Hello,

Our laboratory studies how a robot in orbit can catch a drifting satellite. We need a free-flying space robot testbed: a two-armed robot that moves over our polished granite table with almost no friction, drives and turns itself, and catches a target that floats by itself. We want three in a year. This is a premium research instrument, so clean motion and easy repair matter more than price.

Nothing may tie the robot to the room during a run of two hours. It should reach 50 mm/s in any level direction within 3 s. It may weigh up to 80 kg, stand up to 1.2 m high, and be up to 650 mm wide with its arms pointing forward.

Each arm works in a level plane and must reach at least 500 mm from its shoulder. Allow for 0.5 kg of the target's inertia at each hand, and joint speeds of 60 degrees a second. The target has a flat top 60 mm above the table, with open sockets 90 mm wide and 40 mm deep. A hand must enter a socket from above by at least 15 mm, let the target turn freely about it, and measure level forces up to 8 N. The robot must see both hands and the target with its own camera, under room lights.

It has to carry our four 6U VME modules (IEEE 1101.1), our radio (240 x 192 x 64 mm, 1.4 kg) and our positioning receiver (54 x 204 x 134 mm, 1.3 kg). The receiver's four antennas are 94 mm square, need a view upward, and must stand at least 250 mm apart, centre to centre.

If someone presses stop, or the computer hangs, the arms and the drive must go dead, but the robot must not drop onto the table and score it. Students will service it, so the power source, the electronics and a whole arm should come off without stripping the body.

Regards

## Design

## What the table and the target ask

I take 70 kg, or 687 N, as the working mass. Reaching 50 mm/s in 3 s needs 70 × 0.05 / 3 = 1.2 N, so 2 N along each axis gives margin.

Gravity puts no torque on an upright arm joint, so the motors meet mainly inertia. The tilting load is harder. If both hands jam in their sockets and pull upward with the arms straight ahead, they act 187 + 603 = 790 mm in front of the centre. The arms' own weight already draws the centre of mass an estimated 35 to 50 mm forward.

## Main choices

| Choice | Taken | Alternative | Why it loses |
|---|---|---|---|
| Support | One 480 mm gas-bearing plate | Three 100 mm pads inside the same circle | The two front pads' line lies 95 mm ahead of centre. With both hands pulling, the load acts 71 mm ahead, and the rear pad keeps 8 % of it |
| Thrust | Cold gas, 1 N nozzles | 80 mm fans | A fan needs at least 9 W for 1 N, even if ideal, and must spin up. A valve takes 2 W |
| Gas store | Three 216 mm spheres | One sphere of equal volume | It would be 311 mm across and lift every layer above it by 95 mm |
| Elbow motor | On the shoulder axis, with a rope | At the elbow | 1.02 kg at 308 mm adds 3.1 N m of tilt and 0.10 kg m² |

The body is a stack of round decks: tanks below, then thrusters, then batteries and cards, then the computer. Heavy units stay low, and each layer lifts off.

## Floating without touching the rim

The mean film pressure is 687 N / 0.181 m² = 3.8 kPa. Three plenums, each 60 mm across and 0.5 mm deep, have their own needle valves, so the forward weight can be trimmed out. The estimated film is 0.05 to 0.09 mm. The plate is 28 mm thick with six pockets from above. The deck screwed to it is ground flat too, so that the screws do not bend the plate.

The hands' air pressure follows from this film. At 1.5 bar a 10 mm cylinder with a 4 mm rod pulls 9.9 N. Two of them put the load centre at (687 × 50 + 19.8 × 790) / 707 = 71 mm. At 7 bar it would move to 138 mm, over half the plate's radius. Each hand therefore has a preset 1.5 bar regulator.

## Gas and thrust

Four blocks carry two nozzles each, at right angles. Two nozzles face each way and give 2 N. Four together turn the body with 4 × 1 N × 0.128 m = 0.51 N m.

Three 4.3 l tanks at 200 bar give about 2,450 l down to 10 bar. Flotation uses an estimated 7.5 l/min, or 900 l in two hours. A nozzle passes 2 g/s, about 1.7 l/s, so the rest lasts some 15 minutes of single-nozzle firing. One regulator gives 7 bar for thrust, and a second gives 2 bar for flotation. A relief valve opens at 8 bar.

## Arms that do not fight the float

Gear friction would disturb slow catches, so neither motor has gears.

- **Shoulder:** 0.6 N m rated, 1.2 peak. The 0.5 kg load at 0.603 m is 0.18 kg m², and the arm adds an estimated 0.27. That gives 1.3 rad/s², and 60°/s in 0.8 s.
- **Elbow:** 0.4 N m rated, 0.8 peak. Even against the whole arm's 0.45 kg m², that gives 60°/s in 1.2 s. Its rotor turns by the bend less the swing, 240° over both ranges, so it has brushes and runs all the way round. At peak, the rope's strands differ by 0.8 / 0.020 = 40 N. Drawn to 60 N, they run at 80 and 40 N and never go slack.
- **Bearings:** the shoulder shaft's two 6900 bearings stand 89.5 mm apart. A hand pushes down with up to 11.8 N, which at 603 mm adds 79 N to each. The elbow motor has both bearings in its own bells, so the arm's bending does not reach them.
- **Links:** 35 × 1 mm tube. As one plain tube 555 mm long, it gives about 0.6 mm under 11.8 N.

The shelves of each shoulder lie in grooves of a 12 mm spine, which sets their heights in one set-up.

## A hand that enters, turns and feels

The cylinder moves the tip 40 mm. Its lower end stands at 78 mm when raised and 38 mm when lowered, so it clears the target by 18 mm and enters by 22 mm. Two 625 bearings let the tip turn freely.

A 3.5 mm neck in the plunger carries strain gauges 60 mm above the tip's rubber ring. One newton gives 60 / 4.21 = 14 MPa, or 200 microstrain in 7075. The surrounding guard stops the beam at about 9 N, when the neck's upper end sees 9 × 67 / 4.21 = 143 MPa.

## Seeing, power and the stop

The camera looks straight down from a boom, with its lens 557 mm above infrared markers on the hands. An infrared filter shuts out most room light. The rear antenna plates stand at 670 mm, just above the radio's ribs at 665 mm.

Four 12 V, 13 Ah packs of nickel-metal hydride F cells form two rails. Nickel-cadmium cells of that size hold only 7 Ah, and cadmium is barred in some places. At 114 W the heavier rail gives 5.4 A, so 26 Ah last 4.8 h. A four-channel charger fills the packs at 2 A in about 8 h, and stops by temperature and time.

Stop button and watchdog open two relays in series, which cut motors and valves. Each hand has a pair of 3/2 valves, which vent both ends of its cylinder when they lose current. A single 5/2 valve would keep 9.9 N or 11.8 N on the plunger. Flotation needs no current and stays on.

## Making three a year

No piece repays a mould or die. Shapes suit a saw, laser, lathe and mill, with drilling jigs for hole patterns.

| Pieces | Material | Process and what it asks |
|---|---|---|
| Flotation plate | 6061-T6, anodised | Milled; underside faced last, then ground |
| Decks | 6061-T6 | Laser profile, drilled; bottom deck also faced and ground |
| Spines, shelves, yokes, forks | 6061-T6 | Milled from few sides; bearing seats bored |
| Motor bells, pulleys, columns | 6061-T6 | Turned, or bright bar faced and tapped |
| Link tubes | 6061-T6 | Drawn tube, sawn and drilled |
| Shoulder shaft; elbow shaft and pin | 42CrMo4; stainless 303 | Turned; journals ground |
| Thruster blocks, manifold; fill block | 6061-T6; 7075-T6 | Milled and drilled; smooth faces under seals |
| Force beam | 7075-T6 | Turned, neck on a centre |
| Covers, cage walls, rack sides | 5052-H32 | Laser, bent where needed |
| Tank seats and holders, card guides | Acetal | Turned or drilled rod; laser-cut and grooved sheet |
| Cards, backplane | FR4 | Etched and soldered |

Motors, bearings, valves, regulators, tanks, angle sensors and cylinders are bought.

## Lines across moving joints

Hoses and sensor wires cross the shoulder near its axis, are tied to an upright post 63 mm from it, and run inside the tubes. Those for the hand pass the elbow in a loop 23 mm outside its axis, which gives slack for the full bend. Both motors' stators stay on the body and have their own plugs.

## Building and opening it

The gas layers come first, then batteries and cards, computer and boom. Shoulders are built on the bench and fixed from the front by four screws each. Their guards then cover the lower screws, and come off first in service. A battery slides out after two screws, and cards pull forward. Links, hands and rope follow the shoulders, then the front plate. Levelling the float and zeroing the sensors come last.

## Check against the brief

- Mass, 80 kg: not shown yet. 70 kg is an estimate, and a rough sum of the pieces comes nearer 74 kg; it has to be worked out piece by piece, then weighed.
- Height, 1.2 m: met, 1,082 mm over the camera cable.
- Width, 650 mm: met, 550 mm over the antenna plates.
- 50 mm/s in 3 s: met, 70 × 0.05 / 2 N = 1.75 s.
- Almost no friction: met on the estimated film. At 50 mm/s and 0.05 mm, the air drags with 0.003 N.
- Two-hour run: battery met at 4.8 h. Gas is to be tested, since it depends on firing. A low-pressure cut-off for thrust, not in the model yet, must save flotation's share.
- Reach, 500 mm: met, 603 mm.
- 0.5 kg at 60°/s: torque met; top speed at 12 V to be tested.
- Socket entry, 15 mm: met, 22 mm, and free to turn.
- Force to 8 N: the stop is estimated at 9 N; to be calibrated.
- Camera view under room lights: to be tested. The sensor's size isn't set; it must take in hands straight ahead, imaged about 6 × 264 / 557 = 2.8 mm forward and 2.0 mm sideways of its centre. The target needs infrared markers too, which the buyer must be asked for.
- Carried equipment: met in size; each unit has its mounting. The radio's and receiver's screw patterns are assumed, and must be had from the buyer.
- Antenna spacing, 250 mm: met, 282 mm at the closest. The boom stands in part of the front pair's view; reception to be tested.
- Stop without landing: met. Motors and thrusters go dead, both hands' cylinders are vented, and flotation stays on. A vented plunger can sink by its own weight, but no lower than 38 mm above the table.
- Service access: met. Two screws free a battery, cards pull forward, as do the modules once the computer's panel and their own screws are out, and four screws free a shoulder with its arm, once guard, plugs and hoses are off.
- Price: not costed.

Some weak spots stay open. With both hands pulling 700 mm ahead, the front film falls to an estimated 0.03 mm; at 790 mm it is thinner and must be worked out, then tested. If the rim could touch, the hands' 1.5 bar must come down. The two arms can cross, and a fully folded hand can touch the front plate, but both happen only when a hand passes the robot's middle. The controller must therefore keep each wrist's axis at least 50 mm on its own side, which isn't programmed yet. Arms that go dead while they move can still coast past that limit, so they need a stop or a brake that works without current. The gauge conduit's grip passes the cylinder cap by only 0.5 mm, against which the tolerances must be summed.

design.py (build123d, millimetres) builds the pieces and their assembly, and ends with product, the parts list, where each made piece names the folder of its shop programs. Its other words: bodies: what moves as one, the first standing still; joins: how the copies of a body hold; joints: a tree, each at 0 in the pose drawn; stops: copies that meet at the end of a range; couples: gears, screws, belts and cables; cables: drawn only; order: each copy with the way it comes from, and how far; show: about six seconds of the product at work; yearly: how many are made in a year; spec: the ratings, loads, sizes and flows of such a product; drives: what moves each axis; tools: tool points with their payload. Part 1 of 5:

FILE: design.py
"""Free-flying space robot: a gas-bearing base with eight thrusters and two planar arms with plunging grippers."""

import math
from collections import defaultdict, namedtuple
from contextlib import contextmanager
from functools import cache

from build123d import *


# ---- Body: heights above the table, and thicknesses
BODY_R = 240
FLOAT_T = 28
BOTTOM_Z, BOTTOM_T = FLOAT_T, 12
BAY_Z = BOTTOM_Z + BOTTOM_T
TANK_DECK_Z, TANK_DECK_T = 264, 10
THRUST_Z = TANK_DECK_Z + TANK_DECK_T
BATTERY_DECK_Z, DECK_T = 299, 6
RACK_Z = BATTERY_DECK_Z + DECK_T
TOP_DECK_Z = 442
CAGE_Z = TOP_DECK_Z + DECK_T
COLUMN_D, COLUMN_RING, COLUMN_SPREAD = 14, 232, 22
POST_D, REAR_POST_D = 17, 13
FRONT_POST, DECK_POST, REAR_POST = (163, -165), (90, 214), (180, 131)
PLATE_W, PLATE_H, PLATE_T, PLATE_Y, PLATE_Z = 230, 174, 3, -246, 159  # front plate: its back face and its middle
PLATE_SCREW_Z, PLATE_SCREW_X, CLAMP_T = 64, 9, 14
EDGE_BREAK = 0.3  # milled on both sides of the rims and windows of decks, roof and cage back

# ---- Gas system
TANK_R, TANK_WALL, TANK_RING, TANK_Z, TANK_ANGLES = 108, 7, 126, 150, (-90, 30, 150)
NECK_D, NECK_Z, NECK_BUSH_D = 22, 277, 30
SEAT_D, CUSHION, CUSHION_SQUEEZE = 100, (80, 5), 0.2  # the seat's spigot; bore and cord of the rubber ring that the tank lies on
HOLDER_D, HOLDER_RING, HOLDER_SPREAD = 14, 85, 39
BUFFER_H, BUFFER_STUD, BUFFER_SQUEEZE = 16, 10, 2  # the soft end of each holder
THRUSTER_AT, THRUSTER_W, THRUSTER_H = 132, 52, 20
VALVE_AT, NOZZLE_AT, GALLERY_AT, VALVE_L = 12, -4, -15, 32  # in the thruster block
MANIFOLD = (88, 32, 20)
SMALL_STUD, LARGE_STUD, TAP_PAST = 5, 8, 1.5  # threads of the M5 and M8 x 1 fittings, and how much deeper their ports are tapped
FILL_BLOCK, FILL_AT, FILL_PORT_Z = (70, 30, 36), (-70, 185), 14
REGULATORS = [(0, 180), (58, 180)]
GRIPPER_VALVE = (190, -52)

# ---- Arms
SHOULDER = 187  # each shoulder axis stands this far to the side and to the front
UPPER_ARM, FOREARM, ARM_Z = 308, 295, 175
SIDES = {"left": 1, "right": -1}
SWING = {"left": 19, "right": 3}  # upper arm, outward from the body's diagonal
BEND = {"left": 96, "right": 69}  # forearm, inward from straight
SWING_LIMIT, BEND_LIMIT, STROKE = 60, 120, 40
STOP_PAST = 2  # the elbow's stops lie this many degrees outside its range
SPINE_X, SPINE_BACK, SPINE_T, SPINE_W = -62, -72, 12, 90  # the shelves end at SPINE_X, on the floors of its grooves
SPINE_H = TANK_DECK_Z - BAY_Z - 0.5  # it slides in under the tank deck
GROOVE_PLAY, GROOVE_LEAD = 0.15, 0.5  # room over each shelf, which scatters by 0.1 either way; and the lead-in
CLEAT, CLEAT_SCREW_Y = (16, 130, 20), 58
HANGER_Z = BAY_Z + SPINE_H
SHELF_T, FLOOR_Z, STEADY_Z, HANGER_W = 10, 62, 165, 50
GUARD_HALF, GUARD_CORNER, GUARD_BACK, GUARD_Z, GUARD_SCREW_Y = 63, 15, -22, 10, 38
GUARD_SCREW_X = -10  # one more screw in each side
SHEET_T, SHEET_R = 1.5, 2
COLLAR_Z, COLLAR_T, COLLAR_HALF = 110, 12, 58
MOTOR_D, BELL_T, BELL_LIP, BELL_PILOT_D, BELL_BOSS_D = 102, 8, 1.5, 84, 26
MOTOR_Z = FLOOR_Z + SHELF_T
STACK = {"Shoulder": 35, "Elbow": 25}  # length of each motor's stator
ROTOR_D, ROTOR_BORE, ROTOR_INSET = 55, 12, 3.5
KEY_W, KEY_L, KEY_SEAT, KEY_TOP = 4, 12, 3.5, 7.8  # DIN 6885 keys; the floors of the keyways lie this far from the axis
BEARINGS = {"6900": (10, 22, 6), "625": (5, 16, 5)}
JOURNAL, ABUTMENT = 10, 13.5
JOURNAL_FIT, SEAT_PLAY = JOURNAL + 0.005, 0.02  # journals are ground to k5; outer rings are bonded in their seats with retaining compound, but for the one that floats in each steady
YOKE_Z, YOKE_FOOT, YOKE_W, WEB_X, WEB_T = 125, 13, 34, 48, 8
YOKE_HUB_D, YOKE_HUB_H, YOKE_HEEL, YOKE_FILLET = 20, 36, -14, 7
FLAT_L, YOKE_FLAT, PULLEY_FLAT = 8, 4.6, 3.5  # flats for set screws: their length, and how far they lie from the axis
WING_Z, WING_T, WING_POST, WING_BAY = 210, 8, (55, 30), 50
LEVER_Z, LEVER_T, LEVER_GAP = HANGER_Z + SHELF_T + 2, 3, 2
BRACKET_H, BRACKET_SHELF, BRACKET_X, BRACKET_W = 24, 3, -30, 20
TUBE_D, TUBE_WALL, PLUG_L, PLUG_BASE, PLUG_ROWS, PLUG_SCREW = 35, 1, 30, 4.5, (8, 25), 7.5
TUBE_GAP = 34  # from the elbow axis to either tube
PLUG_PIN, WRIST_PIN = 9, 5.5  # spring pins clock each plug, this far from its axis
EAR_R, EAR_T, FORK_GAP = 15, 7, 25
FORK_H = FORK_GAP + 2 * EAR_T
FORK_PLAY = 0.3  # each ear stands back from its bearing's face, so that the knuckle slides in between them
FORK_SLOT = FORK_GAP + 2 * FORK_PLAY
TAIL_L, TAIL_ANGLE, TAIL_T = 34, 120, 3
ROPE_D, ROPE_R, ROPE_Z = 1.2, 20, 199
PULLEY_D, PULLEY_Z, PULLEY_T, PULLEY_BORE, PULLEY_HUB = 46, 196, 8, 8, 20
WRIST_D, WRIST_BORE, WRIST_Z, WRIST_L, WRIST_LID, WRIST_FLAT = 42, 26, 109, 91, 12, 19
WRIST_TOP = WRIST_Z + WRIST_L
CAP_T, CAP_RING = 4, 17
CYLINDER_L, CYLINDER_STUD = 46 + STROKE, 12  # ISO 6432, bore 10: M12 x 1.25 at both ends
PISTON_D, ROD_D, GRIPPER_BAR = 10, 4, 1.5  # 11.8 N down and 9.9 N up: more would tilt the body onto its rim
PLUNGER_PULL = round(GRIPPER_BAR / 10 * math.pi / 4 * (PISTON_D**2 - ROD_D**2), 1)
GUIDE_AT, SLIDER_Z, SLIDER_L = 9.5, 160, 20
TIP_Z, TIP_D, TIP_L, TIP_SEAT = 78, 22, 28, 17
TIE_Z, TIE_D = (10, 87), 49  # above the wrist's lower end
MARKER_D, MARKER_H, MARKER_T, LAMP_WIRE_AT = 50, 22, 3, 14

# ---- Battery and card layer
PACK_ANGLES, PACK_FACE, CELL_D, CELL_H, TRAY_T = (-18, 34, 146, 198), 221, 33, 91, 4
PAD_T, PAD_SQUEEZE = 1.5, 0.25  # rubber over both ends of the cells
PACK_H = CELL_H + 2 * (PAD_T - PAD_SQUEEZE)
RACK_HALF, RACK_FRONT, RACK_BACK, RAIL, RACK_SIDE_T = 121, -209, -38, 15, 3
CARD_L, CARD_H, CARD_T, CARD_FRONT, SLOT_PITCH, SLOTS = 160, 100, 1.6, -205, 16, range(-7, 8)
TAB_L, TAB_W, FINGERS, FINGER_PITCH = 10, 63, 15, 3.96  # the cards' tongue, for a 2 x 15 way edge socket
RACK_H = TOP_DECK_Z - RACK_Z - 1  # the top deck rests on its pillars alone
CARD_Z = RACK_Z + RACK_H / 2
CARDS = {"Sensor card": (-6, 7), "Motor card": (-5, -4, -2, -1), "Valve card": (1, 2), "Power card": (5,)}
CARD_MODULES = {"Sensor card": ("Analogue",), "Motor card": ("Analogue",), "Valve card": ("Digital",), "Power card": ("Analogue", "Digital")}  # where in the computer each card's leads end
CARD_KEYS = {"Motor card": -5, "Valve card": -4, "Sensor card": -3, "Power card": 6}  # the pair of fingers, from the middle, that gives way to a key
KEY_SLOT, PULL_HOLE = (2, 9), (6, 40, 5)  # width and depth; x, y and diameter of the holes for a card puller
GUIDE_T, GROOVE_W, GROOVE_DEPTH = 6, 2, 3.3
ARM_PLUG_Y, ARM_PLUG_Z = -192, (345, 402)
SWITCH_PANEL = (130, 90, 22, 204)  # width, height, foot, y of its face; every lever ends inside the decks' rim

# ---- Computer, antennas and boom
VME_PANEL, VME_FIXING, VME_BOARD_AT, VME_SCREW_AT = (261.85, 20, 2.5), 255.85, 3.27, 7.62  # IEEE 1101.1, 6U: front panel, its screws' span; board and screws above a slot's lower edge
CAGE_X, CAGE_HALF, CAGE_H, CAGE_BAR, CAGE_POST, ROOF_T = VME_FIXING / 2, 190, 147, 12, 15, 3
ROOF_Z = CAGE_Z + CAGE_H
VME_W, VME_L, VME_PITCH, VME_Z = 233.35, 160, 20.32, 530  # 6U boards lying flat
VME_DEPTH, VME_SETBACK = 175.6, 2.5  # IEEE 1101.1: from the panels' seat to the backplane, and to a board's front edge
VME_REACH = VME_SETBACK + VME_L
VME_GAP = VME_DEPTH - VME_REACH  # a mated pair of DIN 41612 connectors fills it
VME_FRONT = -CAGE_HALF - CAGE_POST
VME_BACK = VME_FRONT + VME_DEPTH
PANEL_W, PANEL_H, PANEL_T, PANEL_Z, STANDOFF_L = 216, 80, 3, 534, 15
PANEL_SEAM = (-25, 1.5, 0.5)  # height above the panel's middle, width and depth
SPACER_L = PULLEY_Z + PULLEY_T - (ARM_Z + FORK_GAP / 2 - 0.5)
PANEL_Y = VME_FRONT - VME_PANEL[2] - STANDOFF_L
RADIO, RADIO_Y = (240, 192, 64), 108
RECEIVER, RECEIVER_AT = (54, 204, 134), (-165, -4)
GROUND_W, GROUND_T, FRONT_GROUND_Z, REAR_GROUND_Z = 145, 4, 632, 670
GROUND_POSTS = (36, 50)  # a front or a rear post stands this far inside the plate's corner
ANTENNA_W, ANTENNA_H, ANTENNA_PLUG_L = 94, 20, 16
STAY_D, STAY_BEND, STAY_END = 8, 24, 22
STAYS = {"Front stay": ((114, -196), (10, -489)), "Rear stay": ((114, -72), (10, -471))}  # foot and head, in plan
STAY_Z, APEX_Z, BRACE_Z = ROOF_Z + ROOF_T, 932, 752
CAMERA_W, CAMERA_L, CAMERA_Y, CAMERA_Z, LENS_L = 45, 116, -526, 908, 43

UP, DOWN, EAST, WEST, NORTH, SOUTH = (0, 0, 1), (0, 0, -1), (1, 0, 0), (-1, 0, 0), (0, 1, 0), (0, -1, 0)
ON_FLOOR = (Align.CENTER, Align.CENTER, Align.MIN)
PITCH = {2.5: 0.45, 3: 0.5, 4: 0.7, 5: 0.8, 6: 1, 8: 1.25}
CLEARANCE = {2.5: 2.9, 3: 3.4, 4: 4.5, 5: 5.5, 6: 6.6}
BOTH = (1, -1)


# ================================================================ Features that many pieces share
Holes = namedtuple("Holes", "kind d depth places along blind sink pitch angle", defaults=(DOWN, False, 0, 0, 0))
Round = namedtuple("Round", "outer inner grooves threads", defaults=((), (), ()))


def drilled(d, depth, places, along=DOWN, blind=False, sink=0):
    return Holes("drill", d, depth, places, along, blind, sink)


def clear(m, depth, places, along=DOWN):
    """Clearance holes for screws of size m."""
    return drilled(CLEARANCE[m], depth, places, along)


def sunk(m, depth, places, along=DOWN):
    """Clearance holes, countersunk for ISO 10642 heads."""
    return drilled(CLEARANCE[m], depth, places, along, sink=round(2.24 * m, 2))


def tapped(m, depth, places, along=DOWN, blind=True, pitch=None):
    return Holes("tap", m, depth, places, along, blind, 0, pitch or PITCH[m])


def reamed(d, depth, places, along=DOWN, blind=False):
    return Holes("ream", d, depth, places, along, blind)


def port(m, places, along=DOWN):
    """The thread for an M5 or M8 x 1 fitting, in a passage that is drilled already."""
    return tapped(m, {5: SMALL_STUD, 8: LARGE_STUD}[m] + TAP_PAST, places, along, blind=False, pitch=min(PITCH[m], 1))


def seat(d, depth, places, along=DOWN):
    """A bored seat with a flat shoulder and a lead-in."""
    return Holes("bore", d, depth, places, along, False, d + 0.8)


def counterbore(d, depth, places, along=DOWN):
    return Holes("flat", d, depth, places, along)


SLOT_PLAY, SLOT_RUN = 0.03, 4


def pin_slot(d, depth, places, angle=0):
    """A slot in which a dowel is held sideways, and is free along the angle."""
    return Holes("slot", d + SLOT_PLAY, depth, places, angle=angle)


def core_of(row):
    """Diameter and depth of the drill under a tapped hole."""
    return round((row.d - row.pitch) * 10 + 0.1) / 10, row.depth + 3 * row.pitch * row.blind


def drill(table):
    """Cuts a table of holes into the part that is being built."""
    for row in table:
        if row.kind == "slot":
            with BuildSketch(*[Plane(at) for at in row.places], mode=Mode.PRIVATE) as slots:
                SlotCenterToCenter(SLOT_RUN, row.d, rotation=row.angle)
            extrude(slots.sketch, -row.depth, mode=Mode.SUBTRACT)
            continue
        d, depth = core_of(row) if row.kind == "tap" else (row.d, row.depth)
        with Locations(*[Plane(at, z_dir=row.along) for at in row.places]):
            Cylinder(row.d / 2, row.depth, align=ON_FLOOR, mode=Mode.SUBTRACT)
            if depth > row.depth:
                Cylinder(d / 2, depth, align=ON_FLOOR, mode=Mode.SUBTRACT)
            if row.blind:
                with Locations((0, 0, depth)):
                    Cone(d / 2, 0, 0.3 * d, align=ON_FLOOR, mode=Mode.SUBTRACT)
            if row.sink:
                Cone(row.sink / 2, d / 2 - 0.1, (row.sink - d) / 2 + 0.1, align=ON_FLOOR, mode=Mode.SUBTRACT)


def steps(z, *stages, edge=0.4, inside=False):
    """A turned outline (r, z) from z upward through stages (diameter, end); its outer corners, or a bore's two mouths, are chamfered."""
    way, points = -1 if inside else 1, []
    for k, (d, end) in enumerate(stages):
        below, above = (stages[j][0] if 0 <= j < len(stages) else d - way * 9 for j in (k - 1, k + 1))
        if inside:
            below, above = (below, d)[k > 0], (above, d)[k < len(stages) - 1]
        low, high = (edge if way * (d - other) > 2 * edge else 0 for other in (below, above))
        points += [(d / 2 - way * low, z)] * bool(low) + [(d / 2, z + low), (d / 2, end - high)] + [(d / 2 - way * high, end)] * bool(high)
        z = end
    return points


def turn(shape):
    """Revolves a Round about Z into the part that is being built; grooves are (diameter, from, to)."""
    inner = shape.inner or [(0, shape.outer[0][1]), (0, shape.outer[-1][1])]
    with BuildSketch(Plane.XZ, mode=Mode.PRIVATE) as half:
        Polygon(*shape.outer, *reversed(inner), align=None)
        for d, low, high in shape.grooves:
            Polygon((d / 2, low), (d, low), (d, high), (d / 2, high), align=None, mode=Mode.SUBTRACT)
    revolve(half.sketch, Axis.Z)


def block(x, y, z, mode=Mode.ADD):
    """A box between two values on each axis; one number is a width about the middle."""
    spans = [sorted(v) if isinstance(v, tuple) else (-v / 2, v / 2) for v in (x, y, z)]
    with Locations(tuple((a + b) / 2 for a, b in spans)):
        Box(*(b - a for a, b in spans), mode=mode)


def boss(d, length, at=(0, 0, 0), along=UP, mode=Mode.ADD):
    with Locations(Plane(at, z_dir=along)):
        Cylinder(d / 2, length, align=ON_FLOOR, mode=mode)


def hexagon(flats, length, at=(0, 0, 0), along=UP, mode=Mode.ADD):
    with BuildSketch(Plane(at, z_dir=along), mode=Mode.PRIVATE) as section:
        RegularPolygon(flats / 2, 6, major_radius=False)
    extrude(section.sketch, length, mode=mode)


def teardrop(big, small, length, angle=0):
    """Adds to the sketch two circles, one at the origin, with their common tangents."""
    lean = math.degrees(math.acos((big - small) / length))
    tip = polar(length, angle)
    Circle(big)
    with Locations(tip):
        Circle(small)
    Polygon(polar(big, angle - lean), polar(small, angle - lean, tip), polar(small, angle + lean, tip), polar(big, angle + lean), align=None)


def polar(r, angle, about=(0, 0)):
    return about[0] + r * math.cos(math.radians(angle)), about[1] + r * math.sin(math.radians(angle))


def pair(x, y):
    return [(x, y), (-x, y)]


def four(x, y):
    return pair(x, y) + pair(x, -y)


def level(points, z):
    return [(x, y, z) for x, y in points]


def spot(frame, *point):
    """Where a point of a frame lies."""
    return tuple((frame * Pos(*point)).position)


def plan(frames, points):
    return [spot(frame, *point[:2])[:2] for frame in frames for point in points]


# ================================================================ Frames
SHOULDERS = {side: Pos(s * SHOULDER, -SHOULDER) * Rot(Z=45 * s - 90) for side, s in SIDES.items()}
UPPERS = {side: SHOULDERS[side] * Rot(Z=s * SWING[side]) for side, s in SIDES.items()}
ELBOWS = {side: UPPERS[side] * Pos(UPPER_ARM, 0) for side in SIDES}
FORES = {side: ELBOWS[side] * Rot(Z=-s * BEND[side]) for side, s in SIDES.items()}
WRISTS = {side: FORES[side] * Pos(FOREARM, 0) for side in SIDES}
TANKS = [Rot(Z=a) * Pos(TANK_RING, 0) for a in TANK_ANGLES]
THRUSTERS = [Rot(Z=a) * Pos(THRUSTER_AT, THRUSTER_AT) for a in (0, 90, 180, 270)]
PACKS = [Rot(Z=a) * Pos(PACK_FACE, 0) for a in PACK_ANGLES]
COLUMNS = [polar(COLUMN_RING, a + s * COLUMN_SPREAD) for a in TANK_ANGLES for s in BOTH]
PROPS = [polar(COLUMN_RING, a) for a in (-25, -155)] + [polar(COLUMN_RING - 10, -90)]  # spacers with no column below
FRONT_COLUMNS, REAR_COLUMNS = COLUMNS[:2], COLUMNS[2:]
FRONT_PROPS = [polar(COLUMN_RING, s * (COLUMN_SPREAD + 4) - 90) for s in BOTH]  # spacers beside the front columns' screw heads
DECK_STUD_L = 50  # the rack covers these two, so each has a stud, and a nut under the tank deck
HOLDERS = plan(TANKS, [polar(HOLDER_RING, s * HOLDER_SPREAD) for s in BOTH])


# ================================================================ Flotation plate and decks
FLOAT_SCREWS = [polar(222, a + b) for a in TANK_ANGLES for b in (-11, 0, 11)] + [polar(222, a) for a in (-15, 90, 195)]
FLOAT_POCKET_D, FLOAT_POCKET_DEPTH, FLOAT_POCKETS = 132, 18, [polar(140, a) for a in range(0, 360, 60)]
PLENUM_D, PLENUM_DEPTH, FEED_RING, FEED_ANGLES = 60, 0.5, 160, (-30, 90, 210)
FEEDS = [polar(FEED_RING, a) for a in FEED_ANGLES]
FLOTATION_PLATE_HOLES = [tapped(6, 12, level(FLOAT_SCREWS, FLOAT_T)), tapped(5, SMALL_STUD + TAP_PAST, level([(0, 0), *FEEDS], FLOAT_T)), drilled(3, FLOAT_T, level(FEEDS, FLOAT_T))]


def make_flotation_plate():
    """Its ground underside floats on three plenums, each fed through a needle valve. The arms draw the weight 35 to 50 forward:
    3.5 l/min to each front plenum and 0.5 to the rear one keep the film between 0.05 and 0.09, at 0.12 bar.
    Both plungers pulling with all their force, 700 ahead of the middle, leave 0.03 under the front rim."""
    with BuildPart() as plate:
        Cylinder(BODY_R, FLOAT_T, align=ON_FLOOR)
        with BuildSketch(Plane.XY.offset(FLOAT_T)):
            with Locations(*FLOAT_POCKETS):
                Circle(FLOAT_POCKET_D / 2)
        extrude(amount=-FLOAT_POCKET_DEPTH, mode=Mode.SUBTRACT)
        for at in level(FEEDS, 0):
            boss(PLENUM_D, PLENUM_DEPTH, at, mode=Mode.SUBTRACT)
        drill(FLOTATION_PLATE_HOLES)
    return plate.part


CLEATS = [frame * Pos(SPINE_BACK - CLEAT[0] / 2, 0) for frame in SHOULDERS.values()]
CLEAT_TAPS = [(0, s * 36) for s in BOTH]
CLEAT_SCREWS = plan(CLEATS, CLEAT_TAPS)
BOTTOM_DECK_HOLES = [sunk(6, BOTTOM_T, level(FLOAT_SCREWS, BOTTOM_T)), sunk(5, BOTTOM_T, level(COLUMNS + CLEAT_SCREWS, 0), UP)]


def make_bottom_deck():
    """Faced on both sides, and ground flat to 0.02 underneath, so that its screws don't warp the flotation plate."""
    with BuildPart() as deck:
        with BuildSketch():
            Circle(BODY_R)
            with Locations(*TANKS):
                Circle(SEAT_D / 2 + 0.2, mode=Mode.SUBTRACT)
            Circle(45, mode=Mode.SUBTRACT)  # round the gas splitter
            with Locations(*FEEDS):  # round the needle valves
                Circle(8, mode=Mode.SUBTRACT)
        extrude(amount=BOTTOM_T)
        drill(BOTTOM_DECK_HOLES)
    return deck.part


THRUSTER_SCREWS, MANIFOLD_SCREWS, FILL_SCREWS, REGULATOR_SCREWS = [(2, -6), (-6, 2)], [(24, 10), (-24, -10)], pair(28, 0), pair(11, 0)
GRIPPER_VALVES = [Pos(x, y) for x, y in pair(*GRIPPER_VALVE)]
GRIPPER_VALVE_SCREWS = [(0, 8), (0, -8)]
GAS_WINDOW = (170, 44, 117)  # length, width and y of the slot that the gas lines pass
TANK_DECK_HOLES = [
    clear(5, TANK_DECK_T, level(REAR_COLUMNS + FRONT_PROPS, TANK_DECK_T)),
    sunk(5, TANK_DECK_T, level(CLEAT_SCREWS + HOLDERS + plan([Pos(*FILL_AT)], FILL_SCREWS) + plan([Pos(*at) for at in REGULATORS], REGULATOR_SCREWS), TANK_DECK_T)),
    tapped(5, TANK_DECK_T, level(PROPS, TANK_DECK_T), blind=False),
    clear(4, TANK_DECK_T, level(plan(THRUSTERS, THRUSTER_SCREWS), 0), UP),
    tapped(4, TANK_DECK_T, level(MANIFOLD_SCREWS, TANK_DECK_T), blind=False),
    tapped(3, TANK_DECK_T, level(plan(GRIPPER_VALVES, GRIPPER_VALVE_SCREWS), TANK_DECK_T), blind=False),
    sunk(5, TANK_DECK_T, level(FRONT_COLUMNS, TANK_DECK_T))]


def make_tank_deck():
    with BuildPart() as deck:
        with BuildSketch():
            Circle(BODY_R)
            with Locations(*TANKS):
                Circle(NECK_BUSH_D / 2, mode=Mode.SUBTRACT)
            with Locations(*SHOULDERS.values()):  # notches for the motor hangers
                RectangleRounded(2 * (2 - SPINE_BACK), HANGER_W + 1, 2, mode=Mode.SUBTRACT)
            with Locations((0, GAS_WINDOW[2])):
                SlotOverall(*GAS_WINDOW[:2], mode=Mode.SUBTRACT)
            with Locations(*pair(92, -48)):  # lightening
                Circle(46, mode=Mode.SUBTRACT)
        extrude(amount=TANK_DECK_T)
        drill(TANK_DECK_HOLES)
    return deck.part


RAIL_Y = (RACK_FRONT + RAIL / 2, RACK_BACK - RAIL / 2)
RAIL_FOOT_X, PACK_TIES = 40, [(-CELL_D / 2 - CELL_D / math.sqrt(3), s * CELL_D) for s in BOTH]  # each tie passes between three cells
TRAY_SCREWS = [(8, s * 14) for s in BOTH]
TRAY_PINS = [(-12, 0), (-48, 0)]  # dowels that guide each battery tray; the first also stops it
DIODES_AT, DIODE_BLOCK, DIODE_SCREWS = pair(60, 66), (38, 25, 12), pair(15, 0)  # SOT-227 modules for +12 V and -12 V
CONVERTER, CONVERTER_Y, CONVERTER_SCREWS = (116, 62, 26), 135, four(52, 25)
GYRO, GYRO_Y, GYRO_SCREWS = (60, 36, 24), 66, pair(24, 0)
LEAD_CLAMPS, LEAD_CLAMP, LEAD_CHANNEL = pair(108, 31), (10, 32, 5), 9  # each holds the leads of one side's two packs
LEAD_CLAMP_HOLE = clear(4, LEAD_CLAMP[2], [(0, 0, LEAD_CLAMP[2])])
PACK_LEAD_D, PACK_LEAD_PITCH, PACK_LOOP, PACK_TRAVEL = 2.5, 3, (155, 428), 130  # the service loops stand between the packs, out to this x and up to this z
LOOM_WINDOW = (150, 30, 14)  # length, width and y of the slot that the looms pass
SWITCH_FOOT = pair(25, SWITCH_PANEL[3] - 14)
BATTERY_DECK_HOLES = [
    sunk(5, DECK_T, level(REAR_COLUMNS + PROPS, DECK_T)),
    sunk(6, DECK_T, level(pair(*FRONT_POST) + pair(*DECK_POST), 0), UP),
    sunk(4, DECK_T, level([at for y in RAIL_Y for at in pair(RAIL_FOOT_X, y)], 0), UP),
    tapped(4, DECK_T, level(plan(PACKS, TRAY_SCREWS) + plan([Pos(0, CONVERTER_Y)], CONVERTER_SCREWS) + plan([Pos(0, GYRO_Y)], GYRO_SCREWS) + plan([Pos(*at) for at in DIODES_AT], DIODE_SCREWS) + SWITCH_FOOT + LEAD_CLAMPS, DECK_T), blind=False),
    reamed(4, DECK_T, level(plan(PACKS, TRAY_PINS), DECK_T)),
    drilled(8, DECK_T, level(plan(GRIPPER_VALVES, GRIPPER_VALVE_SCREWS), DECK_T)),  # a key reaches the gripper valves' screws
    tapped(5, DECK_T, level(FRONT_PROPS, DECK_T), blind=False)]


def make_battery_deck():
    with BuildPart() as deck:
        with BuildSketch():
            Circle(BODY_R)
            with Locations((0, LOOM_WINDOW[2])):
                SlotOverall(*LOOM_WINDOW[:2], mode=Mode.SUBTRACT)
            with Locations((0, sum(RAIL_Y) / 2)):  # air for the cards
                RectangleRounded(200, 120, 15, mode=Mode.SUBTRACT)
        extrude(amount=DECK_T)
        drill(BATTERY_DECK_HOLES)
    return deck.part


CAGE_SCREWS_Y, SILL_SCREWS, RECEIVER_SCREWS = (-165, -10, 165), pair(40, -204), [(0, 80), (0, -80)]
TOP_DECK_HOLES = [
    clear(6, DECK_T, level(pair(*FRONT_POST), DECK_T)),
    sunk(6, DECK_T, level(pair(*DECK_POST), DECK_T)),
    sunk(5, DECK_T, level(pair(*REAR_POST), 0), UP),
    sunk(4, DECK_T, level([at for y in CAGE_SCREWS_Y for at in pair(CAGE_X, y)] + SILL_SCREWS + plan([Pos(*RECEIVER_AT)], RECEIVER_SCREWS), 0), UP)]


def make_top_deck():
    with BuildPart() as deck:
        with BuildSketch():
            Circle(BODY_R)
            RectangleRounded(200, 330, 20, mode=Mode.SUBTRACT)  # air and looms for the computer
        extrude(amount=DECK_T)
        drill(TOP_DECK_HOLES)
    return deck.part


# ================================================================ Columns, posts and spacers
def end_taps(m, length):
    return [tapped(m, 2.5 * m, [(0, 0, length)]), tapped(m, 2.5 * m, [(0, 0, 0)], UP)]


def spacer(d, m, length):
    return Round(steps(0, (d, length)), steps(0, (CLEARANCE[m], length), edge=0, inside=True))


def lathe_piece(shape, table=()):
    with BuildPart() as piece:
        turn(shape)
        drill(table)
    return piece.part


COLUMN_L, DECK_POST_L = TANK_DECK_Z - BAY_Z, TOP_DECK_Z - RACK_Z
FRONT_POST_L, REAR_POST_L, STUD_L = FRONT_GROUND_Z - CAGE_Z, REAR_GROUND_Z - CAGE_Z, 16
COLUMN, COLUMN_HOLES = Round(steps(0, (COLUMN_D, COLUMN_L))), end_taps(5, COLUMN_L)
DECK_SPACER = spacer(COLUMN_D, 5, BATTERY_DECK_Z - THRUST_Z)
DECK_PILLAR, DECK_PILLAR_HOLES = Round(steps(0, (POST_D, DECK_POST_L))), end_taps(6, DECK_POST_L)
FRONT_MAST = Round(steps(-STUD_L, (6, 0), (POST_D, FRONT_POST_L), edge=0.7), threads=[(6, 1, -STUD_L, -3)])
FRONT_MAST_HOLES = end_taps(5, FRONT_POST_L)[:1]
REAR_MAST, REAR_MAST_HOLES = Round(steps(0, (REAR_POST_D, REAR_POST_L))), end_taps(5, REAR_POST_L)
SHORT_SPACER = spacer(8, 4, SPACER_L)
COLLAR_SPACER = spacer(9, 4, COLLAR_Z - MOTOR_Z)


def make_column():
    return lathe_piece(COLUMN, COLUMN_HOLES)


def make_deck_spacer():
    return lathe_piece(DECK_SPACER)


def make_deck_pillar():
    return lathe_piece(DECK_PILLAR, DECK_PILLAR_HOLES)


def make_front_mast():
    return lathe_piece(FRONT_MAST, FRONT_MAST_HOLES)


def make_rear_mast():
    return lathe_piece(REAR_MAST, REAR_MAST_HOLES)


def make_short_spacer():
    return lathe_piece(SHORT_SPACER)


def make_collar_spacer():
    return lathe_piece(COLLAR_SPACER)


# ================================================================ Front plate
COLUMN_X, COLUMN_Y = COLUMNS[0]
CLAMP_REACH, CLAMP_W = COLUMN_Y - PLATE_Y, 28
PLATE_SCREWS = [(x + s * PLATE_SCREW_X, y) for x, y in four(COLUMN_X, PLATE_SCREW_Z) for s in BOTH]
FRONT_PLATE_HOLES = [clear(4, PLATE_T, level(PLATE_SCREWS, PLATE_T))]
PLATE_CLAMP_HOLES = [
    drilled(COLUMN_D + 0.2, CLAMP_T, [(0, 0, CLAMP_T)]),
    tapped(4, 9, [(x, -CLAMP_REACH, CLAMP_T / 2) for x, _ in pair(PLATE_SCREW_X, 0)], NORTH),
    tapped(5, CLAMP_W / 2 - 5, [(0, CLAMP_W / 2, CLAMP_T / 2)], SOUTH, blind=False)]


def make_front_plate():
    with BuildPart() as plate:
        with BuildSketch():
            RectangleRounded(PLATE_W, PLATE_H, 6)
        extrude(amount=PLATE_T)
        drill(FRONT_PLATE_HOLES)
    return plate.part


def make_plate_clamp():
    """Slides on a front column and is set there by a screw."""
    with BuildPart() as clamp:
        block(CLAMP_W, (-CLAMP_REACH, CLAMP_W / 2), (0, CLAMP_T))
        chamfer(clamp.edges().filter_by(Axis.Z).group_by(Axis.Y)[-1], 6)
        drill(PLATE_CLAMP_HOLES)
    return clamp.part


# ================================================================ Gas system
def beside_tank(ring, gap):
    """How far above or below a tank's middle a point lies that is ring from its axis and gap from its shell."""
    return round(math.sqrt((TANK_R + gap) ** 2 - ring**2), 1)


CUSHION_Z = TANK_Z - beside_tank(sum(CUSHION) / 2, CUSHION[1] / 2 - CUSHION_SQUEEZE)
SEAT_FLOOR, SEAT_TOP = CUSHION_Z - BAY_Z - CUSHION[1] / 2, CUSHION_Z - BAY_Z + 1
TANK_SEAT = Round(steps(-8, (SEAT_D, 0), (SEAT_D + 10, SEAT_TOP), edge=0.8), steps(-8, (CUSHION[0] - 6, SEAT_FLOOR), (CUSHION[0] + 2 * CUSHION[1], SEAT_TOP), edge=0.5, inside=True))
HOLDER_L = TANK_DECK_Z - TANK_Z - beside_tank(HOLDER_RING, HOLDER_D / 2 - BUFFER_SQUEEZE) - (BUFFER_H - HOLDER_D / 2)
TANK_HOLDER = Round(steps(-HOLDER_L, (HOLDER_D, 0)), steps(-HOLDER_L, (4.2, 0), edge=0, inside=True))
TANK_HOLDER_HOLES = [tapped(5, 12, [(0, 0, 0)], blind=False), tapped(5, 12, [(0, 0, -HOLDER_L)], UP, blind=False)]


def make_tank_seat():
    """Its step holds the rubber ring that cradles a tank."""
    return lathe_piece(TANK_SEAT)


def make_tank_holder():
    """Hangs from the tank deck and presses a silicone buffer on a tank's shoulder. The buffer gives 1.1 on an empty tank
    that is 1 under its diameter, and 3.5 on one that is 1 over and swollen by 0.8 with its charge: about 8 to 25 N."""
    return lathe_piece(TANK_HOLDER, TANK_HOLDER_HOLES)


NOZZLE_FLATS, NOZZLE_L, NOZZLE_STUD, THROAT = 8, 7, 7, 1.25  # the throat passes 2 g/s at 7 bar, and gives 1 N
NOSE_BORE = 6  # narrower than the thread, so that the ring on a valve's nose passes that unharmed
HALF, PORT_Z = THRUSTER_W / 2, THRUSTER_H / 2
GALLERY_MOUTHS = [((-HALF, GALLERY_AT, PORT_Z), EAST), ((GALLERY_AT, -HALF, PORT_Z), NORTH)]
VALVE_PORTS = [((VALVE_AT, -HALF, PORT_Z), NORTH), ((-HALF, VALVE_AT, PORT_Z), EAST)]
NOZZLE_PORTS = [((HALF, NOZZLE_AT, PORT_Z), WEST), ((NOZZLE_AT, HALF, PORT_Z), SOUTH)]
THRUSTER_BLOCK_HOLES = [
    tapped(4, 8, level(THRUSTER_SCREWS, 0), UP),
    *[row for at, way in VALVE_PORTS for row in (drilled(7, HALF + GALLERY_AT + 2.5, [at], way, blind=True), reamed(NOSE_BORE, HALF, [at], way, blind=True), port(8, [at], way))],
    *[row for at, way in GALLERY_MOUTHS for row in (drilled(4.2, HALF + VALVE_AT, [at], way), port(5, [at], way))],
    *[row for at, way in NOZZLE_PORTS for row in (drilled(4.2, HALF - VALVE_AT, [at], way), tapped(5, NOZZLE_STUD + TAP_PAST, [at], way, blind=False))]]


def make_thruster_block():
    """Two crossing galleries feed the sides of two cartridge valves; each valve's nose opens to a nozzle."""
    with BuildPart() as body:
        Box(THRUSTER_W, THRUSTER_W, THRUSTER_H, align=ON_FLOOR)
        chamfer(body.edges().filter_by(Axis.Z).sort_by(Axis((0, 0, 0), (1, 1, 0)))[-1], 8)
        drill(THRUSTER_BLOCK_HOLES)
    return body.part


NOZZLE = Round([(2, -NOZZLE_STUD), (2.5, 0.5 - NOZZLE_STUD), (2.5, 0), (NOZZLE_FLATS / math.sqrt(3), 0), (NOZZLE_FLATS / math.sqrt(3), NOZZLE_L)], grooves=[(3.9, -1.5, 0)], threads=[(5, 0.8, -NOZZLE_STUD, -1.3)])
NOZZLE_HOLES = [drilled(2, NOZZLE_STUD + 3, [(0, 0, -NOZZLE_STUD)], UP, blind=True), drilled(THROAT, 5, [(0, 0, NOZZLE_L)], sink=3)]


def make_nozzle():
    with BuildPart() as nozzle:
        turn(NOZZLE)
        hexagon(NOZZLE_FLATS, NOZZLE_L + NOZZLE_STUD, (0, 0, -NOZZLE_STUD), mode=Mode.INTERSECT)
        drill(NOZZLE_HOLES)
    return nozzle.part


INNER_PORT, OUTER_PORT = 16, 32
MANIFOLD_PORTS = {s: [(x, s * MANIFOLD[1] / 2, MANIFOLD[2] / 2) for x in (OUTER_PORT, INNER_PORT, -INNER_PORT, -OUTER_PORT) if (s, x) != (1, -INNER_PORT)] for s in BOTH}
GRIPPER_PORTS = [at for at in MANIFOLD_PORTS[-1] if abs(at[0]) == OUTER_PORT]
MANIFOLD_INLET = (-8, MANIFOLD[1] / 2, MANIFOLD[2] / 2)
MANIFOLD_ENDS = {s: (s * MANIFOLD[0] / 2, 0, MANIFOLD[2] / 2) for s in BOTH}
MANIFOLD_HOLES = [
    sunk(4, MANIFOLD[2], level(MANIFOLD_SCREWS, MANIFOLD[2])),
    *[row for s in BOTH for row in (drilled(7, MANIFOLD[0] / 2 + 1, [MANIFOLD_ENDS[s]], (-s, 0, 0)), port(8, [MANIFOLD_ENDS[s]], (-s, 0, 0)))],
    drilled(7, MANIFOLD[1] / 2, [MANIFOLD_INLET], SOUTH), port(8, [MANIFOLD_INLET], SOUTH),
    *[row for s in BOTH for row in (drilled(4.2, MANIFOLD[1] / 2, MANIFOLD_PORTS[s], (0, -s, 0)), port(5, MANIFOLD_PORTS[s], (0, -s, 0)))]]


def make_manifold():
    """Shares the 7 bar gas among thrusters, grippers and flotation. The faces that seals bear on are milled to Ra 1.6."""
    with BuildPart() as body:
        Box(*MANIFOLD, align=ON_FLOOR)
        drill(MANIFOLD_HOLES)
    return body.part


TANK_PORTS = [(x, -FILL_BLOCK[1] / 2, FILL_PORT_Z) for x in (-17, 0, 17)]
BURST_PORT, FILL_PORT, OUT_PORT = (-FILL_BLOCK[0] / 2, 0, FILL_PORT_Z), (-8, 0, 0), (25, 0, 0)
FILL_BLOCK_HOLES = [
    tapped(5, 12, level(FILL_SCREWS, FILL_BLOCK[2])),
    drilled(7, FILL_BLOCK[0] - 7, [BURST_PORT], EAST, blind=True), port(8, [BURST_PORT], EAST),
    *[row for at, way in ((TANK_PORTS, NORTH), ([FILL_PORT, OUT_PORT], UP)) for row in (drilled(7, FILL_PORT_Z, at, way), port(8, at, way))]]


def make_fill_block():
    """Joins the three tanks, the fill valve, the burst disc and the shut-off valve at 200 bar. Both valves hang under it, 30 or more inside the decks' rim.
    The faces that seals bear on are milled to Ra 1.6."""
    with BuildPart() as body:
        Box(*FILL_BLOCK, align=ON_FLOOR)
        drill(FILL_BLOCK_HOLES)
    return body.part


# ================================================================ Battery and card layer
ROW = CELL_D * math.sqrt(3) / 2
CELLS = [(-CELL_D / 2 - row * ROW, k * CELL_D) for row, places in enumerate(((-2, -1, 0, 1, 2), (-1.5, -0.5, 0.5, 1.5), (1,))) for k in places]
LID_HALF, LID_H, LID_DEPTH, LID_SIDE, KNOB_Y, KNOB_Z = 85, 38, 52, (-34, -5), 50, 16
PACK_PLUG_X, PACK_PLUG, PACK_PLUG_FLANGE, PACK_PLUG_STUDS = -40, (20, 16, 9), (10, 34, 2), [(0, s * 13) for s in BOTH]
LID_STUDS = plan([Pos(PACK_PLUG_X, 0)], PACK_PLUG_STUDS)
BATTERY_LID_HOLES = [clear(4, SHEET_T, level(PACK_TIES, SHEET_T)), drilled(3, SHEET_T, level(LID_STUDS, SHEET_T)), drilled(6.2, SHEET_T, [(0, KNOB_Y, KNOB_Z)], WEST), drilled(12.3, SHEET_T, [(0, -KNOB_Y, KNOB_Z)], WEST)]
TRAY_OUTLINE = [(x, s * y) for s in BOTH for x, y in ((15, 24), (0, 60), (0, LID_HALF - 3), (-CELL_D, LID_HALF - 3), (-CELL_D - ROW, 2 * CELL_D))[::s]]
PACK_TIE_L, TIE_SLEEVE = 105, (4.2, 5.2)
PACK_LEADS = [(-57, s * KNOB_Y) for s in BOTH]  # where the return and the live lead leave a pack
TRAY_SLOT, TRAY_MOUTH = 4.3, (14, 10)
BATTERY_TRAY_HOLES = [tapped(4, TRAY_T, level(PACK_TIES, TRAY_T), blind=False), clear(4, TRAY_T, level(TRAY_SCREWS, TRAY_T))]


def make_battery_tray():
    """With two screws out, tray, pack and lid slide from between the decks as one, on two dowels; a hook draws them by the hole in the tongue."""
    with BuildPart() as tray:
        with BuildSketch() as outline:
            Polygon(*TRAY_OUTLINE, align=None)
            fillet(outline.vertices(), 4)
            back, stop = -CELL_D - ROW, TRAY_PINS[0][0]
            with Locations(((back + stop) / 2, 0)):
                SlotCenterToCenter(stop - back, TRAY_SLOT, mode=Mode.SUBTRACT)
            Polygon((back, -TRAY_MOUTH[0] / 2), (back + TRAY_MOUTH[1], 0), (back, TRAY_MOUTH[0] / 2), align=None, mode=Mode.SUBTRACT)
            with Locations((TRAY_SCREWS[0][0], 0)):
                SlotOverall(14, 6, rotation=90, mode=Mode.SUBTRACT)
        extrude(amount=TRAY_T)
        drill(BATTERY_TRAY_HOLES)
    return tray.part


def make_pack_pad():
    """Keeps the cells' ends and straps off tray and lid. Sleeves on the ties stop the lid when the pads are squeezed by a sixth."""
    with BuildPart() as pad:
        with BuildSketch():
            Polygon(*[CELLS[k] for k in (0, 4, 8, 9, 5)], align=None)
            offset(amount=CELL_D / 2)
            with Locations(*PACK_TIES):
                Circle(TIE_SLEEVE[1] / 2 + 0.2, mode=Mode.SUBTRACT)
            with Locations(*PACK_LEADS):
                Circle(2, mode=Mode.SUBTRACT)
        extrude(amount=PAD_T / 2, both=True)
    return pad.part


def flange(plane, length, height, thick=SHEET_T, radius=SHEET_R):
    """A wall folded up from a sheet that lies on y = 0 of the plane: its outside is x = 0, and it runs along the plane's z."""
    with BuildSketch(plane, mode=Mode.PRIVATE) as section:
        with Locations((-radius - thick, radius + thick)):
            Circle(radius + thick)
            Circle(radius, mode=Mode.SUBTRACT)
            Rectangle(height, height, align=(Align.MIN, Align.MAX), mode=Mode.INTERSECT)
        Polygon((-thick, radius + thick), (0, radius + thick), (0, height), (-thick, height), align=None)
    extrude(section.sketch, length)


def make_battery_lid():
    """Clamps a pack to its tray, and carries its switch, fuse and plug."""
    fold = SHEET_T + SHEET_R
    with BuildPart() as lid:
        block((-LID_DEPTH, -fold), 2 * (LID_HALF - fold), (0, SHEET_T))
        flange(Plane((0, LID_HALF - fold, 0), x_dir=EAST, z_dir=SOUTH), 2 * (LID_HALF - fold), LID_H)
        flange(Plane((LID_SIDE[0], LID_HALF, 0), x_dir=NORTH, z_dir=EAST), LID_SIDE[1] - LID_SIDE[0], LID_H)
        flange(Plane((LID_SIDE[1], -LID_HALF, 0), x_dir=SOUTH, z_dir=WEST), LID_SIDE[1] - LID_SIDE[0], LID_H)
        drill(BATTERY_LID_HOLES)
    return lid.part


STOP_AT, DRIVE_SWITCH_AT, RESET_AT, SOCKET_AT, MAIN_SWITCH_AT = (0, 55), (-42, 66), (-42, 42), (42, 66), (42, 30)
SWITCH_PANEL_HOLES = [clear(4, SHEET_T, [(x, y - SWITCH_PANEL[3], SHEET_T) for x, y in SWITCH_FOOT]), *[drilled(d, SHEET_T, [(x, 0, z)], SOUTH) for d, (x, z) in ((16.2, STOP_AT), (6.2, DRIVE_SWITCH_AT), (12.3, RESET_AT), (16.2, SOCKET_AT), (12.3, MAIN_SWITCH_AT))]]


def make_switch_panel():
    """At the back: stop button, drive switch, reset button, main switch and charging socket."""
    width, height, foot, _ = SWITCH_PANEL
    with BuildPart() as panel:
        block(width, (-foot, -SHEET_T - SHEET_R), (0, SHEET_T))
        flange(Plane((-width / 2, 0, 0), x_dir=NORTH, z_dir=EAST), width, height)
        drill(SWITCH_PANEL_HOLES)
    return panel.part


GUIDE_SCREW_X, BACKPLANE_SCREW_X = 88, (-104, 0, 104)
RACK_RAIL_HOLES = [
    *[tapped(4, 12, [(s * RACK_HALF, 0, 0)], (-s, 0, 0)) for s in BOTH],
    tapped(4, RAIL, level(pair(RAIL_FOOT_X, 0), RAIL / 2), blind=False), tapped(3, 8, level(pair(GUIDE_SCREW_X, 0), RAIL / 2)),
    tapped(3, 8, [(x, RAIL / 2, 0) for x in BACKPLANE_SCREW_X], SOUTH)]


def make_rack_rail():
    with BuildPart() as rail:
        Box(2 * RACK_HALF, RAIL, RAIL)
        drill(RACK_RAIL_HOLES)
    return rail.part


RAIL_RISE = (RACK_H - RAIL) / 2
ARM_PLUG_SCREWS = (18, -18)
RACK_SIDE_HOLES = [clear(4, RACK_SIDE_T, [(y, s * RAIL_RISE, RACK_SIDE_T) for y in RAIL_Y for s in BOTH]), tapped(3, RACK_SIDE_T, [(ARM_PLUG_Y, z + k - CARD_Z, RACK_SIDE_T) for z in ARM_PLUG_Z for k in ARM_PLUG_SCREWS], blind=False)]


def make_rack_side():
    with BuildPart() as side:
        block((RACK_FRONT, RACK_BACK), RACK_H, (0, RACK_SIDE_T))
        drill(RACK_SIDE_HOLES)
    return side.part


GUIDE_L = RAIL_Y[1] - RAIL_Y[0] + 10
GROOVE_MOUTH, AIR_SLOT = (5, 8), (120, 8)  # width and length of the flare; length and width of the slots between the grooves
CARD_GUIDE_HOLES = [sunk(3, GUIDE_T, level(four(GUIDE_SCREW_X, GUIDE_L / 2 - 5), GUIDE_T))]


def make_card_guide():
    with BuildPart() as guide:
        with BuildSketch():
            Rectangle(2 * RACK_HALF - 2, GUIDE_L)
            with GridLocations(SLOT_PITCH, 0, len(SLOTS) - 1, 1):
                SlotOverall(*AIR_SLOT, rotation=90, mode=Mode.SUBTRACT)
        extrude(amount=GUIDE_T)
        with BuildSketch(Plane.XY.offset(GUIDE_T)):
            with Locations(*[(k * SLOT_PITCH, -GUIDE_L / 2) for k in SLOTS]):
                Rectangle(GROOVE_W, GUIDE_L, align=(Align.CENTER, Align.MIN))
                Polygon(*pair(-GROOVE_MOUTH[0] / 2, 0), *pair(GROOVE_W / 2, GROOVE_MOUTH[1]), align=None)
        extrude(amount=-GROOVE_DEPTH, mode=Mode.SUBTRACT)
        drill(CARD_GUIDE_HOLES)
    return guide.part


CARD_EDGE = [(0, CARD_H / 2), (CARD_L - TAB_L - 2, CARD_H / 2), (CARD_L - TAB_L, CARD_H / 2 - 2), (CARD_L - TAB_L, TAB_W / 2), (CARD_L - 1, TAB_W / 2), (CARD_L, TAB_W / 2 - 1)]
CARD_OUTLINE = [(x, s * y) for s in (-1, 1) for x, y in CARD_EDGE[::-s]]
PULL_HOLES = drilled(PULL_HOLE[2], CARD_T, [(PULL_HOLE[0], s * PULL_HOLE[1], CARD_T) for s in BOTH])

def card(name):
    """The slot in its tongue lets a card into its own kind of socket only, and only the right way up."""
    with BuildPart() as board:
        with BuildSketch():
            Polygon(*CARD_OUTLINE, align=None)
            with Locations((CARD_L, CARD_KEYS[name] * -FINGER_PITCH)):
                SlotOverall(2 * KEY_SLOT[1], KEY_SLOT[0], mode=Mode.SUBTRACT)
        extrude(amount=CARD_T, dir=UP)
        drill([PULL_HOLES])
    return board.part


def make_motor_card():
    return card("Motor card")


def make_valve_card():
    return card("Valve card")


def make_sensor_card():
    return card("Sensor card")


def make_power_card():
    return card("Power card")


BACKPLANE_SIZE = (2 * RACK_HALF, 2 * RAIL_RISE + 12)
TERMINALS, TERMINAL_PITCH = pair(60, -42), 9.52
BACKPLANE_HOLES = [drilled(3.2, CARD_T, [(x, s * RAIL_RISE, CARD_T) for x in BACKPLANE_SCREW_X for s in BOTH]), drilled(1.6, CARD_T, [(x + k * TERMINAL_PITCH, y, CARD_T) for x, y in TERMINALS for k in range(-2, 3)])]


def make_backplane():
    with BuildPart() as board:
        Box(*BACKPLANE_SIZE, CARD_T, align=ON_FLOOR)
        drill(BACKPLANE_HOLES)
    return board.part


# ================================================================ Computer cage
WALL_SCREWS_Y, CAGE_RISE = (-140, 140), (CAGE_H - CAGE_BAR) / 2
CAGE_MID, CAGE_OUT, CAGE_END = CAGE_Z + CAGE_H / 2, CAGE_X + CAGE_BAR / 2, CAGE_HALF + CAGE_POST
VME_LEVELS = [(k - 1.5) * VME_PITCH for k in range(4)]
VME_SCREW_LEVELS = [z + VME_SCREW_AT - VME_BOARD_AT for z in VME_LEVELS]
PANEL_TAB_Z = VME_Z + VME_SCREW_LEVELS[-1] - PANEL_Z
CAGE_RAIL_HOLES = [
    *[tapped(4, 12, [(0, s * CAGE_HALF, 0)], (0, -s, 0)) for s in BOTH],
    tapped(4, CAGE_BAR, [(0, y, CAGE_BAR / 2) for y in CAGE_SCREWS_Y], blind=False),
    tapped(3, CAGE_BAR, [(CAGE_BAR / 2, y, 0) for y in WALL_SCREWS_Y], WEST, blind=False)]
CAGE_POST_TAPS = (52, -52)
CAGE_POST_HOLES = [sunk(4, CAGE_POST, [(0, -CAGE_POST / 2, s * CAGE_RISE) for s in BOTH], NORTH), tapped(4, CAGE_POST, [(0, -CAGE_POST / 2, z) for z in CAGE_POST_TAPS], NORTH, blind=False),
                   tapped(2.5, 7, [(0, -CAGE_POST / 2, VME_Z + z - CAGE_MID) for z in VME_SCREW_LEVELS], NORTH)]  # for the modules' front panels
LINTEL_L, LINTEL_Y, LINTEL_SCREWS = 217, -CAGE_HALF - CAGE_POST / 2, pair(95, 0) + [(0, 0)]
LINTEL_H = 8
LINTEL_HOLES = [tapped(4, LINTEL_H, level(LINTEL_SCREWS, LINTEL_H / 2), blind=False)]


def make_cage_rail():
    with BuildPart() as rail:
        Box(CAGE_BAR, 2 * CAGE_HALF, CAGE_BAR)
        drill(CAGE_RAIL_HOLES)
    return rail.part


def make_cage_post():
    with BuildPart() as post:
        Box(CAGE_POST, CAGE_POST, CAGE_H)
        drill(CAGE_POST_HOLES)
    return post.part


def make_lintel():
    with BuildPart() as bar:
        Box(LINTEL_L, CAGE_POST, LINTEL_H)
        drill(LINTEL_HOLES)
    return bar.part


VME_GUIDE_Y, VME_GUIDE_T, VME_GUIDE_H, VME_GROOVE, VME_SCREWS_Y = (-CAGE_HALF + 2, VME_BACK), 19.5, 78, 2.5, (-176, -52)
FAN_W, FAN_T, FAN_BORE, FAN_SCREWS = 80, 10, 76, four(35.75, 35.75)
SIDE_FAN, DUCT, AIR_WINDOW = (-113, VME_Z - CAGE_MID), (100, FAN_T + 0.5), (FAN_BORE, 13)
CAGE_WALL_HOLES = [clear(3, SHEET_T, [(y, s * CAGE_RISE, SHEET_T) for y in WALL_SCREWS_Y for s in BOTH]), clear(4, SHEET_T, [(y, VME_Z - CAGE_MID, SHEET_T) for y in VME_SCREWS_Y])]
COAX_HOLE = (120, 30, 12)  # y, height above the wall's middle and diameter
FAN_WALL_HOLES = [*CAGE_WALL_HOLES, clear(4, SHEET_T, level(plan([Pos(*SIDE_FAN)], FAN_SCREWS), SHEET_T))]
GUIDE_WINDOWS = [(SIDE_FAN[0], y + VME_PITCH / 2) for y in VME_LEVELS[:-1]]
COMPUTER_GUIDE_HOLES = [tapped(4, 10.5, [(y, 0, 0) for y in VME_SCREWS_Y], UP), tapped(2.5, 8, [(VME_BACK, s * z, CAGE_BAR / 2) for z in VME_SCREW_LEVELS for s in BOTH], WEST)]


def grille(x=0, y=0):
    """Cuts the slots over a fan out of the sketch."""
    for rise in range(-32, 33, 8):
        with Locations((x, y + rise)):
            SlotOverall(2 * round(math.sqrt((FAN_BORE / 2) ** 2 - rise**2)), 5, mode=Mode.SUBTRACT)


def make_cage_wall():
    with BuildPart() as wall:
        with BuildSketch():
            Rectangle(2 * CAGE_HALF, CAGE_H)
            with Locations(COAX_HOLE[:2]):
                Circle(COAX_HOLE[2] / 2, mode=Mode.SUBTRACT)
        extrude(amount=SHEET_T)
        drill(CAGE_WALL_HOLES)
    return wall.part


def make_fan_wall():
    """Its fan blows across the boards; the one in the back wall draws the air out."""
    with BuildPart() as wall:
        with BuildSketch():
            Rectangle(2 * CAGE_HALF, CAGE_H)
            grille(*SIDE_FAN)
        extrude(amount=SHEET_T)
        drill(FAN_WALL_HOLES)
    return wall.part


def make_computer_guide():
    """Four grooves for 6U VME boards, with windows between them. Its hollow back holds the fan on one side, and lets the air out on the other."""
    with BuildPart() as guide:
        block(VME_GUIDE_Y, VME_GUIDE_H, (0, VME_GUIDE_T))
        for y in VME_LEVELS:
            block(VME_GUIDE_Y, (y - GROOVE_W / 2, y + GROOVE_W / 2), (VME_GUIDE_T - VME_GROOVE, VME_GUIDE_T), Mode.SUBTRACT)
        block((SIDE_FAN[0] - DUCT[0] / 2, SIDE_FAN[0] + DUCT[0] / 2), VME_GUIDE_H, (0, DUCT[1]), Mode.SUBTRACT)
        with BuildSketch():
            with Locations(*GUIDE_WINDOWS):
                SlotOverall(*AIR_WINDOW)
        extrude(amount=VME_GUIDE_T, mode=Mode.SUBTRACT)
        drill(COMPUTER_GUIDE_HOLES)
    return guide.part


STIFFENER, STIFFENER_EAR, STIFFENER_WINDOW, CENTRE_RAIL = (240, 108, 10), 94, (101, 76), 24
STIFFENER_MID = sum(VME_SCREW_LEVELS) / len(VME_SCREW_LEVELS)
VME_END_SCREWS, VME_MID_SCREWS = [at for z in VME_SCREW_LEVELS for at in pair(CAGE_X, z)], [(0, z) for z in VME_SCREW_LEVELS]
STIFFENER_HOLES = [clear(2.5, STIFFENER[2], level(VME_END_SCREWS, 0), UP), tapped(2.5, STIFFENER[2], level(VME_MID_SCREWS, STIFFENER[2]), blind=False)]


def make_stiffener():
    """Backs the computer's backplane at both ends and, with its centre rail, between P1 and P2. Under the 180 N that push a module home, the sockets give 0.3."""
    with BuildPart() as frame:
        with BuildSketch():
            with Locations((0, STIFFENER_MID)):
                RectangleRounded(*STIFFENER[:2], 3)
                RectangleRounded(2 * CAGE_OUT - 2, STIFFENER_EAR, 3)
                with Locations(*pair((CENTRE_RAIL + STIFFENER_WINDOW[0]) / 2, 0)):
                    RectangleRounded(*STIFFENER_WINDOW, 3, mode=Mode.SUBTRACT)
        extrude(amount=STIFFENER[2])
        drill(STIFFENER_HOLES)
    return frame.part


CAGE_BACK_HOLES = [clear(4, SHEET_T, [(x, z, SHEET_T) for x, _ in pair(CAGE_X, 0) for z in CAGE_POST_TAPS]), clear(4, SHEET_T, level(FAN_SCREWS, SHEET_T))]


def make_cage_back():
    """With the fan's grille."""
    with BuildPart() as wall:
        with BuildSketch():
            Rectangle(2 * CAGE_X + CAGE_POST, CAGE_H - 2 * CAGE_BAR)
            grille()
        extrude(amount=SHEET_T)
        drill(CAGE_BACK_HOLES)
    return wall.part


RADIO_SCREWS, ROOF_SCREW = four(90, 60), (-15, -122)
ROOF_HOLES = [
    sunk(4, ROOF_T, level([at for y in CAGE_SCREWS_Y for at in pair(CAGE_X, y)] + plan([Pos(0, LINTEL_Y)], LINTEL_SCREWS), ROOF_T)),
    clear(4, ROOF_T, level([at for foot, _ in STAYS.values() for at in pair(*foot)] + plan([Pos(0, RADIO_Y)], RADIO_SCREWS), 0), UP),
    tapped(4, ROOF_T, [(*ROOF_SCREW, ROOF_T)], blind=False)]  # for the cage's earth lead


def make_roof():
    with BuildPart() as roof:
        with BuildSketch():
            RectangleRounded(2 * CAGE_X + CAGE_POST, 2 * CAGE_END, 2)
            with Locations((0, RADIO_Y)):  # for the radio's plug
                RectangleRounded(120, 90, 10, mode=Mode.SUBTRACT)
        extrude(amount=ROOF_T)
        drill(ROOF_HOLES)
    return roof.part


SERIAL_AT, BNC_AT, LAMPS = (86, 29), (54, 27), [(-22, 12), (-22, -13), (14, 31), (14, 12), (14, -10)]
